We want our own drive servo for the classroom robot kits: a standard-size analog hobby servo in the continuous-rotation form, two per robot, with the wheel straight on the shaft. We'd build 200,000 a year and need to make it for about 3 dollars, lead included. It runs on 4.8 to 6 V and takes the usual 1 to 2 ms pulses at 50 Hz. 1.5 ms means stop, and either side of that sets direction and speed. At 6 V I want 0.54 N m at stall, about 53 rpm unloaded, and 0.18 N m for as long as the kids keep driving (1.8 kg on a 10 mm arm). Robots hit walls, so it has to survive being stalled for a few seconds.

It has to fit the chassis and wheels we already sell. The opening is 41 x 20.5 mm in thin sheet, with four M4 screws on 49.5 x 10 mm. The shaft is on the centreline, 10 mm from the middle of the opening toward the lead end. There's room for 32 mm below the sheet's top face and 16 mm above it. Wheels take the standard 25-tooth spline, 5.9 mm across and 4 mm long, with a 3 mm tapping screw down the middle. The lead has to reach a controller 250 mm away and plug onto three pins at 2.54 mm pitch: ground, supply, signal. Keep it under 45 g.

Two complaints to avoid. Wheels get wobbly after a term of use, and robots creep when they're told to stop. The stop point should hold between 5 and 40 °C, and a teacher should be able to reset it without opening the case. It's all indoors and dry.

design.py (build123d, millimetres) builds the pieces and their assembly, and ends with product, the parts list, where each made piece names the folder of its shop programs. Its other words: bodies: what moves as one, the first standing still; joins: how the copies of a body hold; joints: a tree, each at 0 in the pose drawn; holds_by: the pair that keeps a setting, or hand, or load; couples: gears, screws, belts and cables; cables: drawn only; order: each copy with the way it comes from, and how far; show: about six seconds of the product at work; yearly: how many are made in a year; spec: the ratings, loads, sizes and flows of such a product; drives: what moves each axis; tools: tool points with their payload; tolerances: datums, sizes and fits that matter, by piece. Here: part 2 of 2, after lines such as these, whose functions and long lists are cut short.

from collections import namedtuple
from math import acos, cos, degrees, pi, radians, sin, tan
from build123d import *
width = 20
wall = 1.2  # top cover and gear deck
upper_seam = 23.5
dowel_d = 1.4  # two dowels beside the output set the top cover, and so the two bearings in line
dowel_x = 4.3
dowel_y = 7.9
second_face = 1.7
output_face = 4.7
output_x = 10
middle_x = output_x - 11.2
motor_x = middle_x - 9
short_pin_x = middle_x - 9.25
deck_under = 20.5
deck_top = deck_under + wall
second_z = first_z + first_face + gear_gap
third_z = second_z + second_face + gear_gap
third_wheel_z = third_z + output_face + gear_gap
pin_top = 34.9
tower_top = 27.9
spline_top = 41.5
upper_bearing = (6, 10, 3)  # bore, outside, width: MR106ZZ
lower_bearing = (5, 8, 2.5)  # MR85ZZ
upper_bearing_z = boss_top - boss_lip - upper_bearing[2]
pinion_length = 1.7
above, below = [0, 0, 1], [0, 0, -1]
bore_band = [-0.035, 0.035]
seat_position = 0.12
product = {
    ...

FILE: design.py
    "order": [
        {"put": ["Middle case-1"]},
        {"put": ["Middle pin-1", "Short pin-1"], "from": above, "travel": 15},
        {"group": "motor", "steps": [{"put": ["Motor-1", "Motor rotor-1"]}, {"put": ["Motor pinion-1"], "from": above, "travel": 5}]},
        {"put": ["@motor"], "from": below, "travel": 25},
        {"put": ["Motor screw, thread lock-1", "Motor screw, thread lock-2"], "from": above, "travel": 12},
        {"put": ["Potentiometer-1", "Potentiometer shaft-1"], "from": below, "travel": 28},
        # The lead, with the grommet on it, is already soldered to the board. The board is set on its pegs,
        # and the motor's tabs and the potentiometer's legs are then soldered on its open side.
        {"put": ["Board-1"], "from": below, "travel": 8},
        {"put": ["Grommet-1"], "from": below, "travel": 8},
        {"put": ["First gear-1"], "from": above, "travel": 15},
        {"put": ["Second gear-1"], "from": above, "travel": 14},
        {"group": "output", "steps": [{"put": ["Output gear-1"]}, {"put": ["Lower bearing inner ring-1", "Lower bearing outer ring-1"], "from": below, "travel": 6}]},
        {"put": ["@output"], "from": above, "travel": 12},
        {"put": ["Third gear-1"], "from": above, "travel": 18},
        {"group": "lid", "steps": [{"put": ["Top cover-1"]}, {"put": ["Upper bearing inner ring-1", "Upper bearing outer ring-1"], "from": below, "travel": 16}]},
        {"put": ["@lid"], "from": above, "travel": 22},
        {"put": ["Bottom cover-1"], "from": below, "travel": 10},
        {"put": ["Case screw-1", "Case screw-2", "Case screw-3", "Case screw-4"], "from": below, "travel": 32},
        {"put": ["Label-1"], "from": above, "travel": 8},
        # The lead is bought with its plug crimped on
        {"group": "plug", "steps": [{"put": ["Plug housing-1"]}, {"put": ["Plug contact-1", "Plug contact-2", "Plug contact-3"], "from": [1, 0, 0], "travel": 15}]},
        {"put": ["@plug"], "from": above, "travel": 10},
    ],
    "show": [
        {"move": {"output": 720}, "seconds": 2.4, "steady": True},
        {"move": {"output": 810}, "seconds": 1.2, "steady": True},
        {"move": {"output": 0}, "seconds": 2.7, "steady": True},
    ],
    # All four meshes have the middle pin for one axis, so the other seats are placed from it.
    "tolerances": {
        "Middle case": {"datums": [[0, width / 2 - wall / 2, upper_seam], [middle_x, 0, deck_under - 0.5]],
                        "features": [{"at": [middle_x, 0, deck_under - 0.5], "size": bore_band},
                                     {"at": [short_pin_x, 0, tower_top - 1.5], "size": bore_band, "position": seat_position},
                                     {"at": [motor_x, 0, deck_top - 0.3], "size": [-0.04, 0.04], "position": seat_position},
                                     {"at": [output_x + lower_bearing[0] / 2, 0, third_z + 1], "position": seat_position},
                                     {"at": [dowel_x, -dowel_y, deck_top + 0.5], "size": bore_band, "position": seat_position}]},
        "Top cover": {"datums": [[0, width / 2 - wall / 2, upper_seam], [middle_x, 0, pin_top - 0.5]],
                      "features": [{"at": [middle_x, 0, pin_top - 0.5], "size": bore_band},
                                   {"at": [short_pin_x, 0, pin_top - 0.5], "size": bore_band, "position": seat_position},
                                   {"at": [output_x + upper_bearing[1] / 2, 0, upper_bearing_z + 1], "position": seat_position},
                                   *[{"at": [dowel_x + dowel_d / 2, y, upper_seam - 1], "size": bore_band, "position": seat_position} for y in (-dowel_y, dowel_y)]]},
        # Each gear's teeth run true to its bore within 0.04.
        "First gear": {"features": [{"at": [0, 0, second_face], "size": bore_band}]},
        "Second gear": {"features": [{"at": [0, 0, third_wheel_z - second_z], "size": bore_band}]},
        "Third gear": {"features": [{"at": [0, 0, output_face], "size": bore_band}]},
        "Motor pinion": {"features": [{"at": [0, 0, pinion_length / 2], "size": "H9"}]},
    },
    "spec": {
        "size": [None, None, spline_top], "grams": 38, "volts": 6, "watts": 5.4,
        "loads": [{"joint": "output", "newton_metres": 0.54}],
    },
}
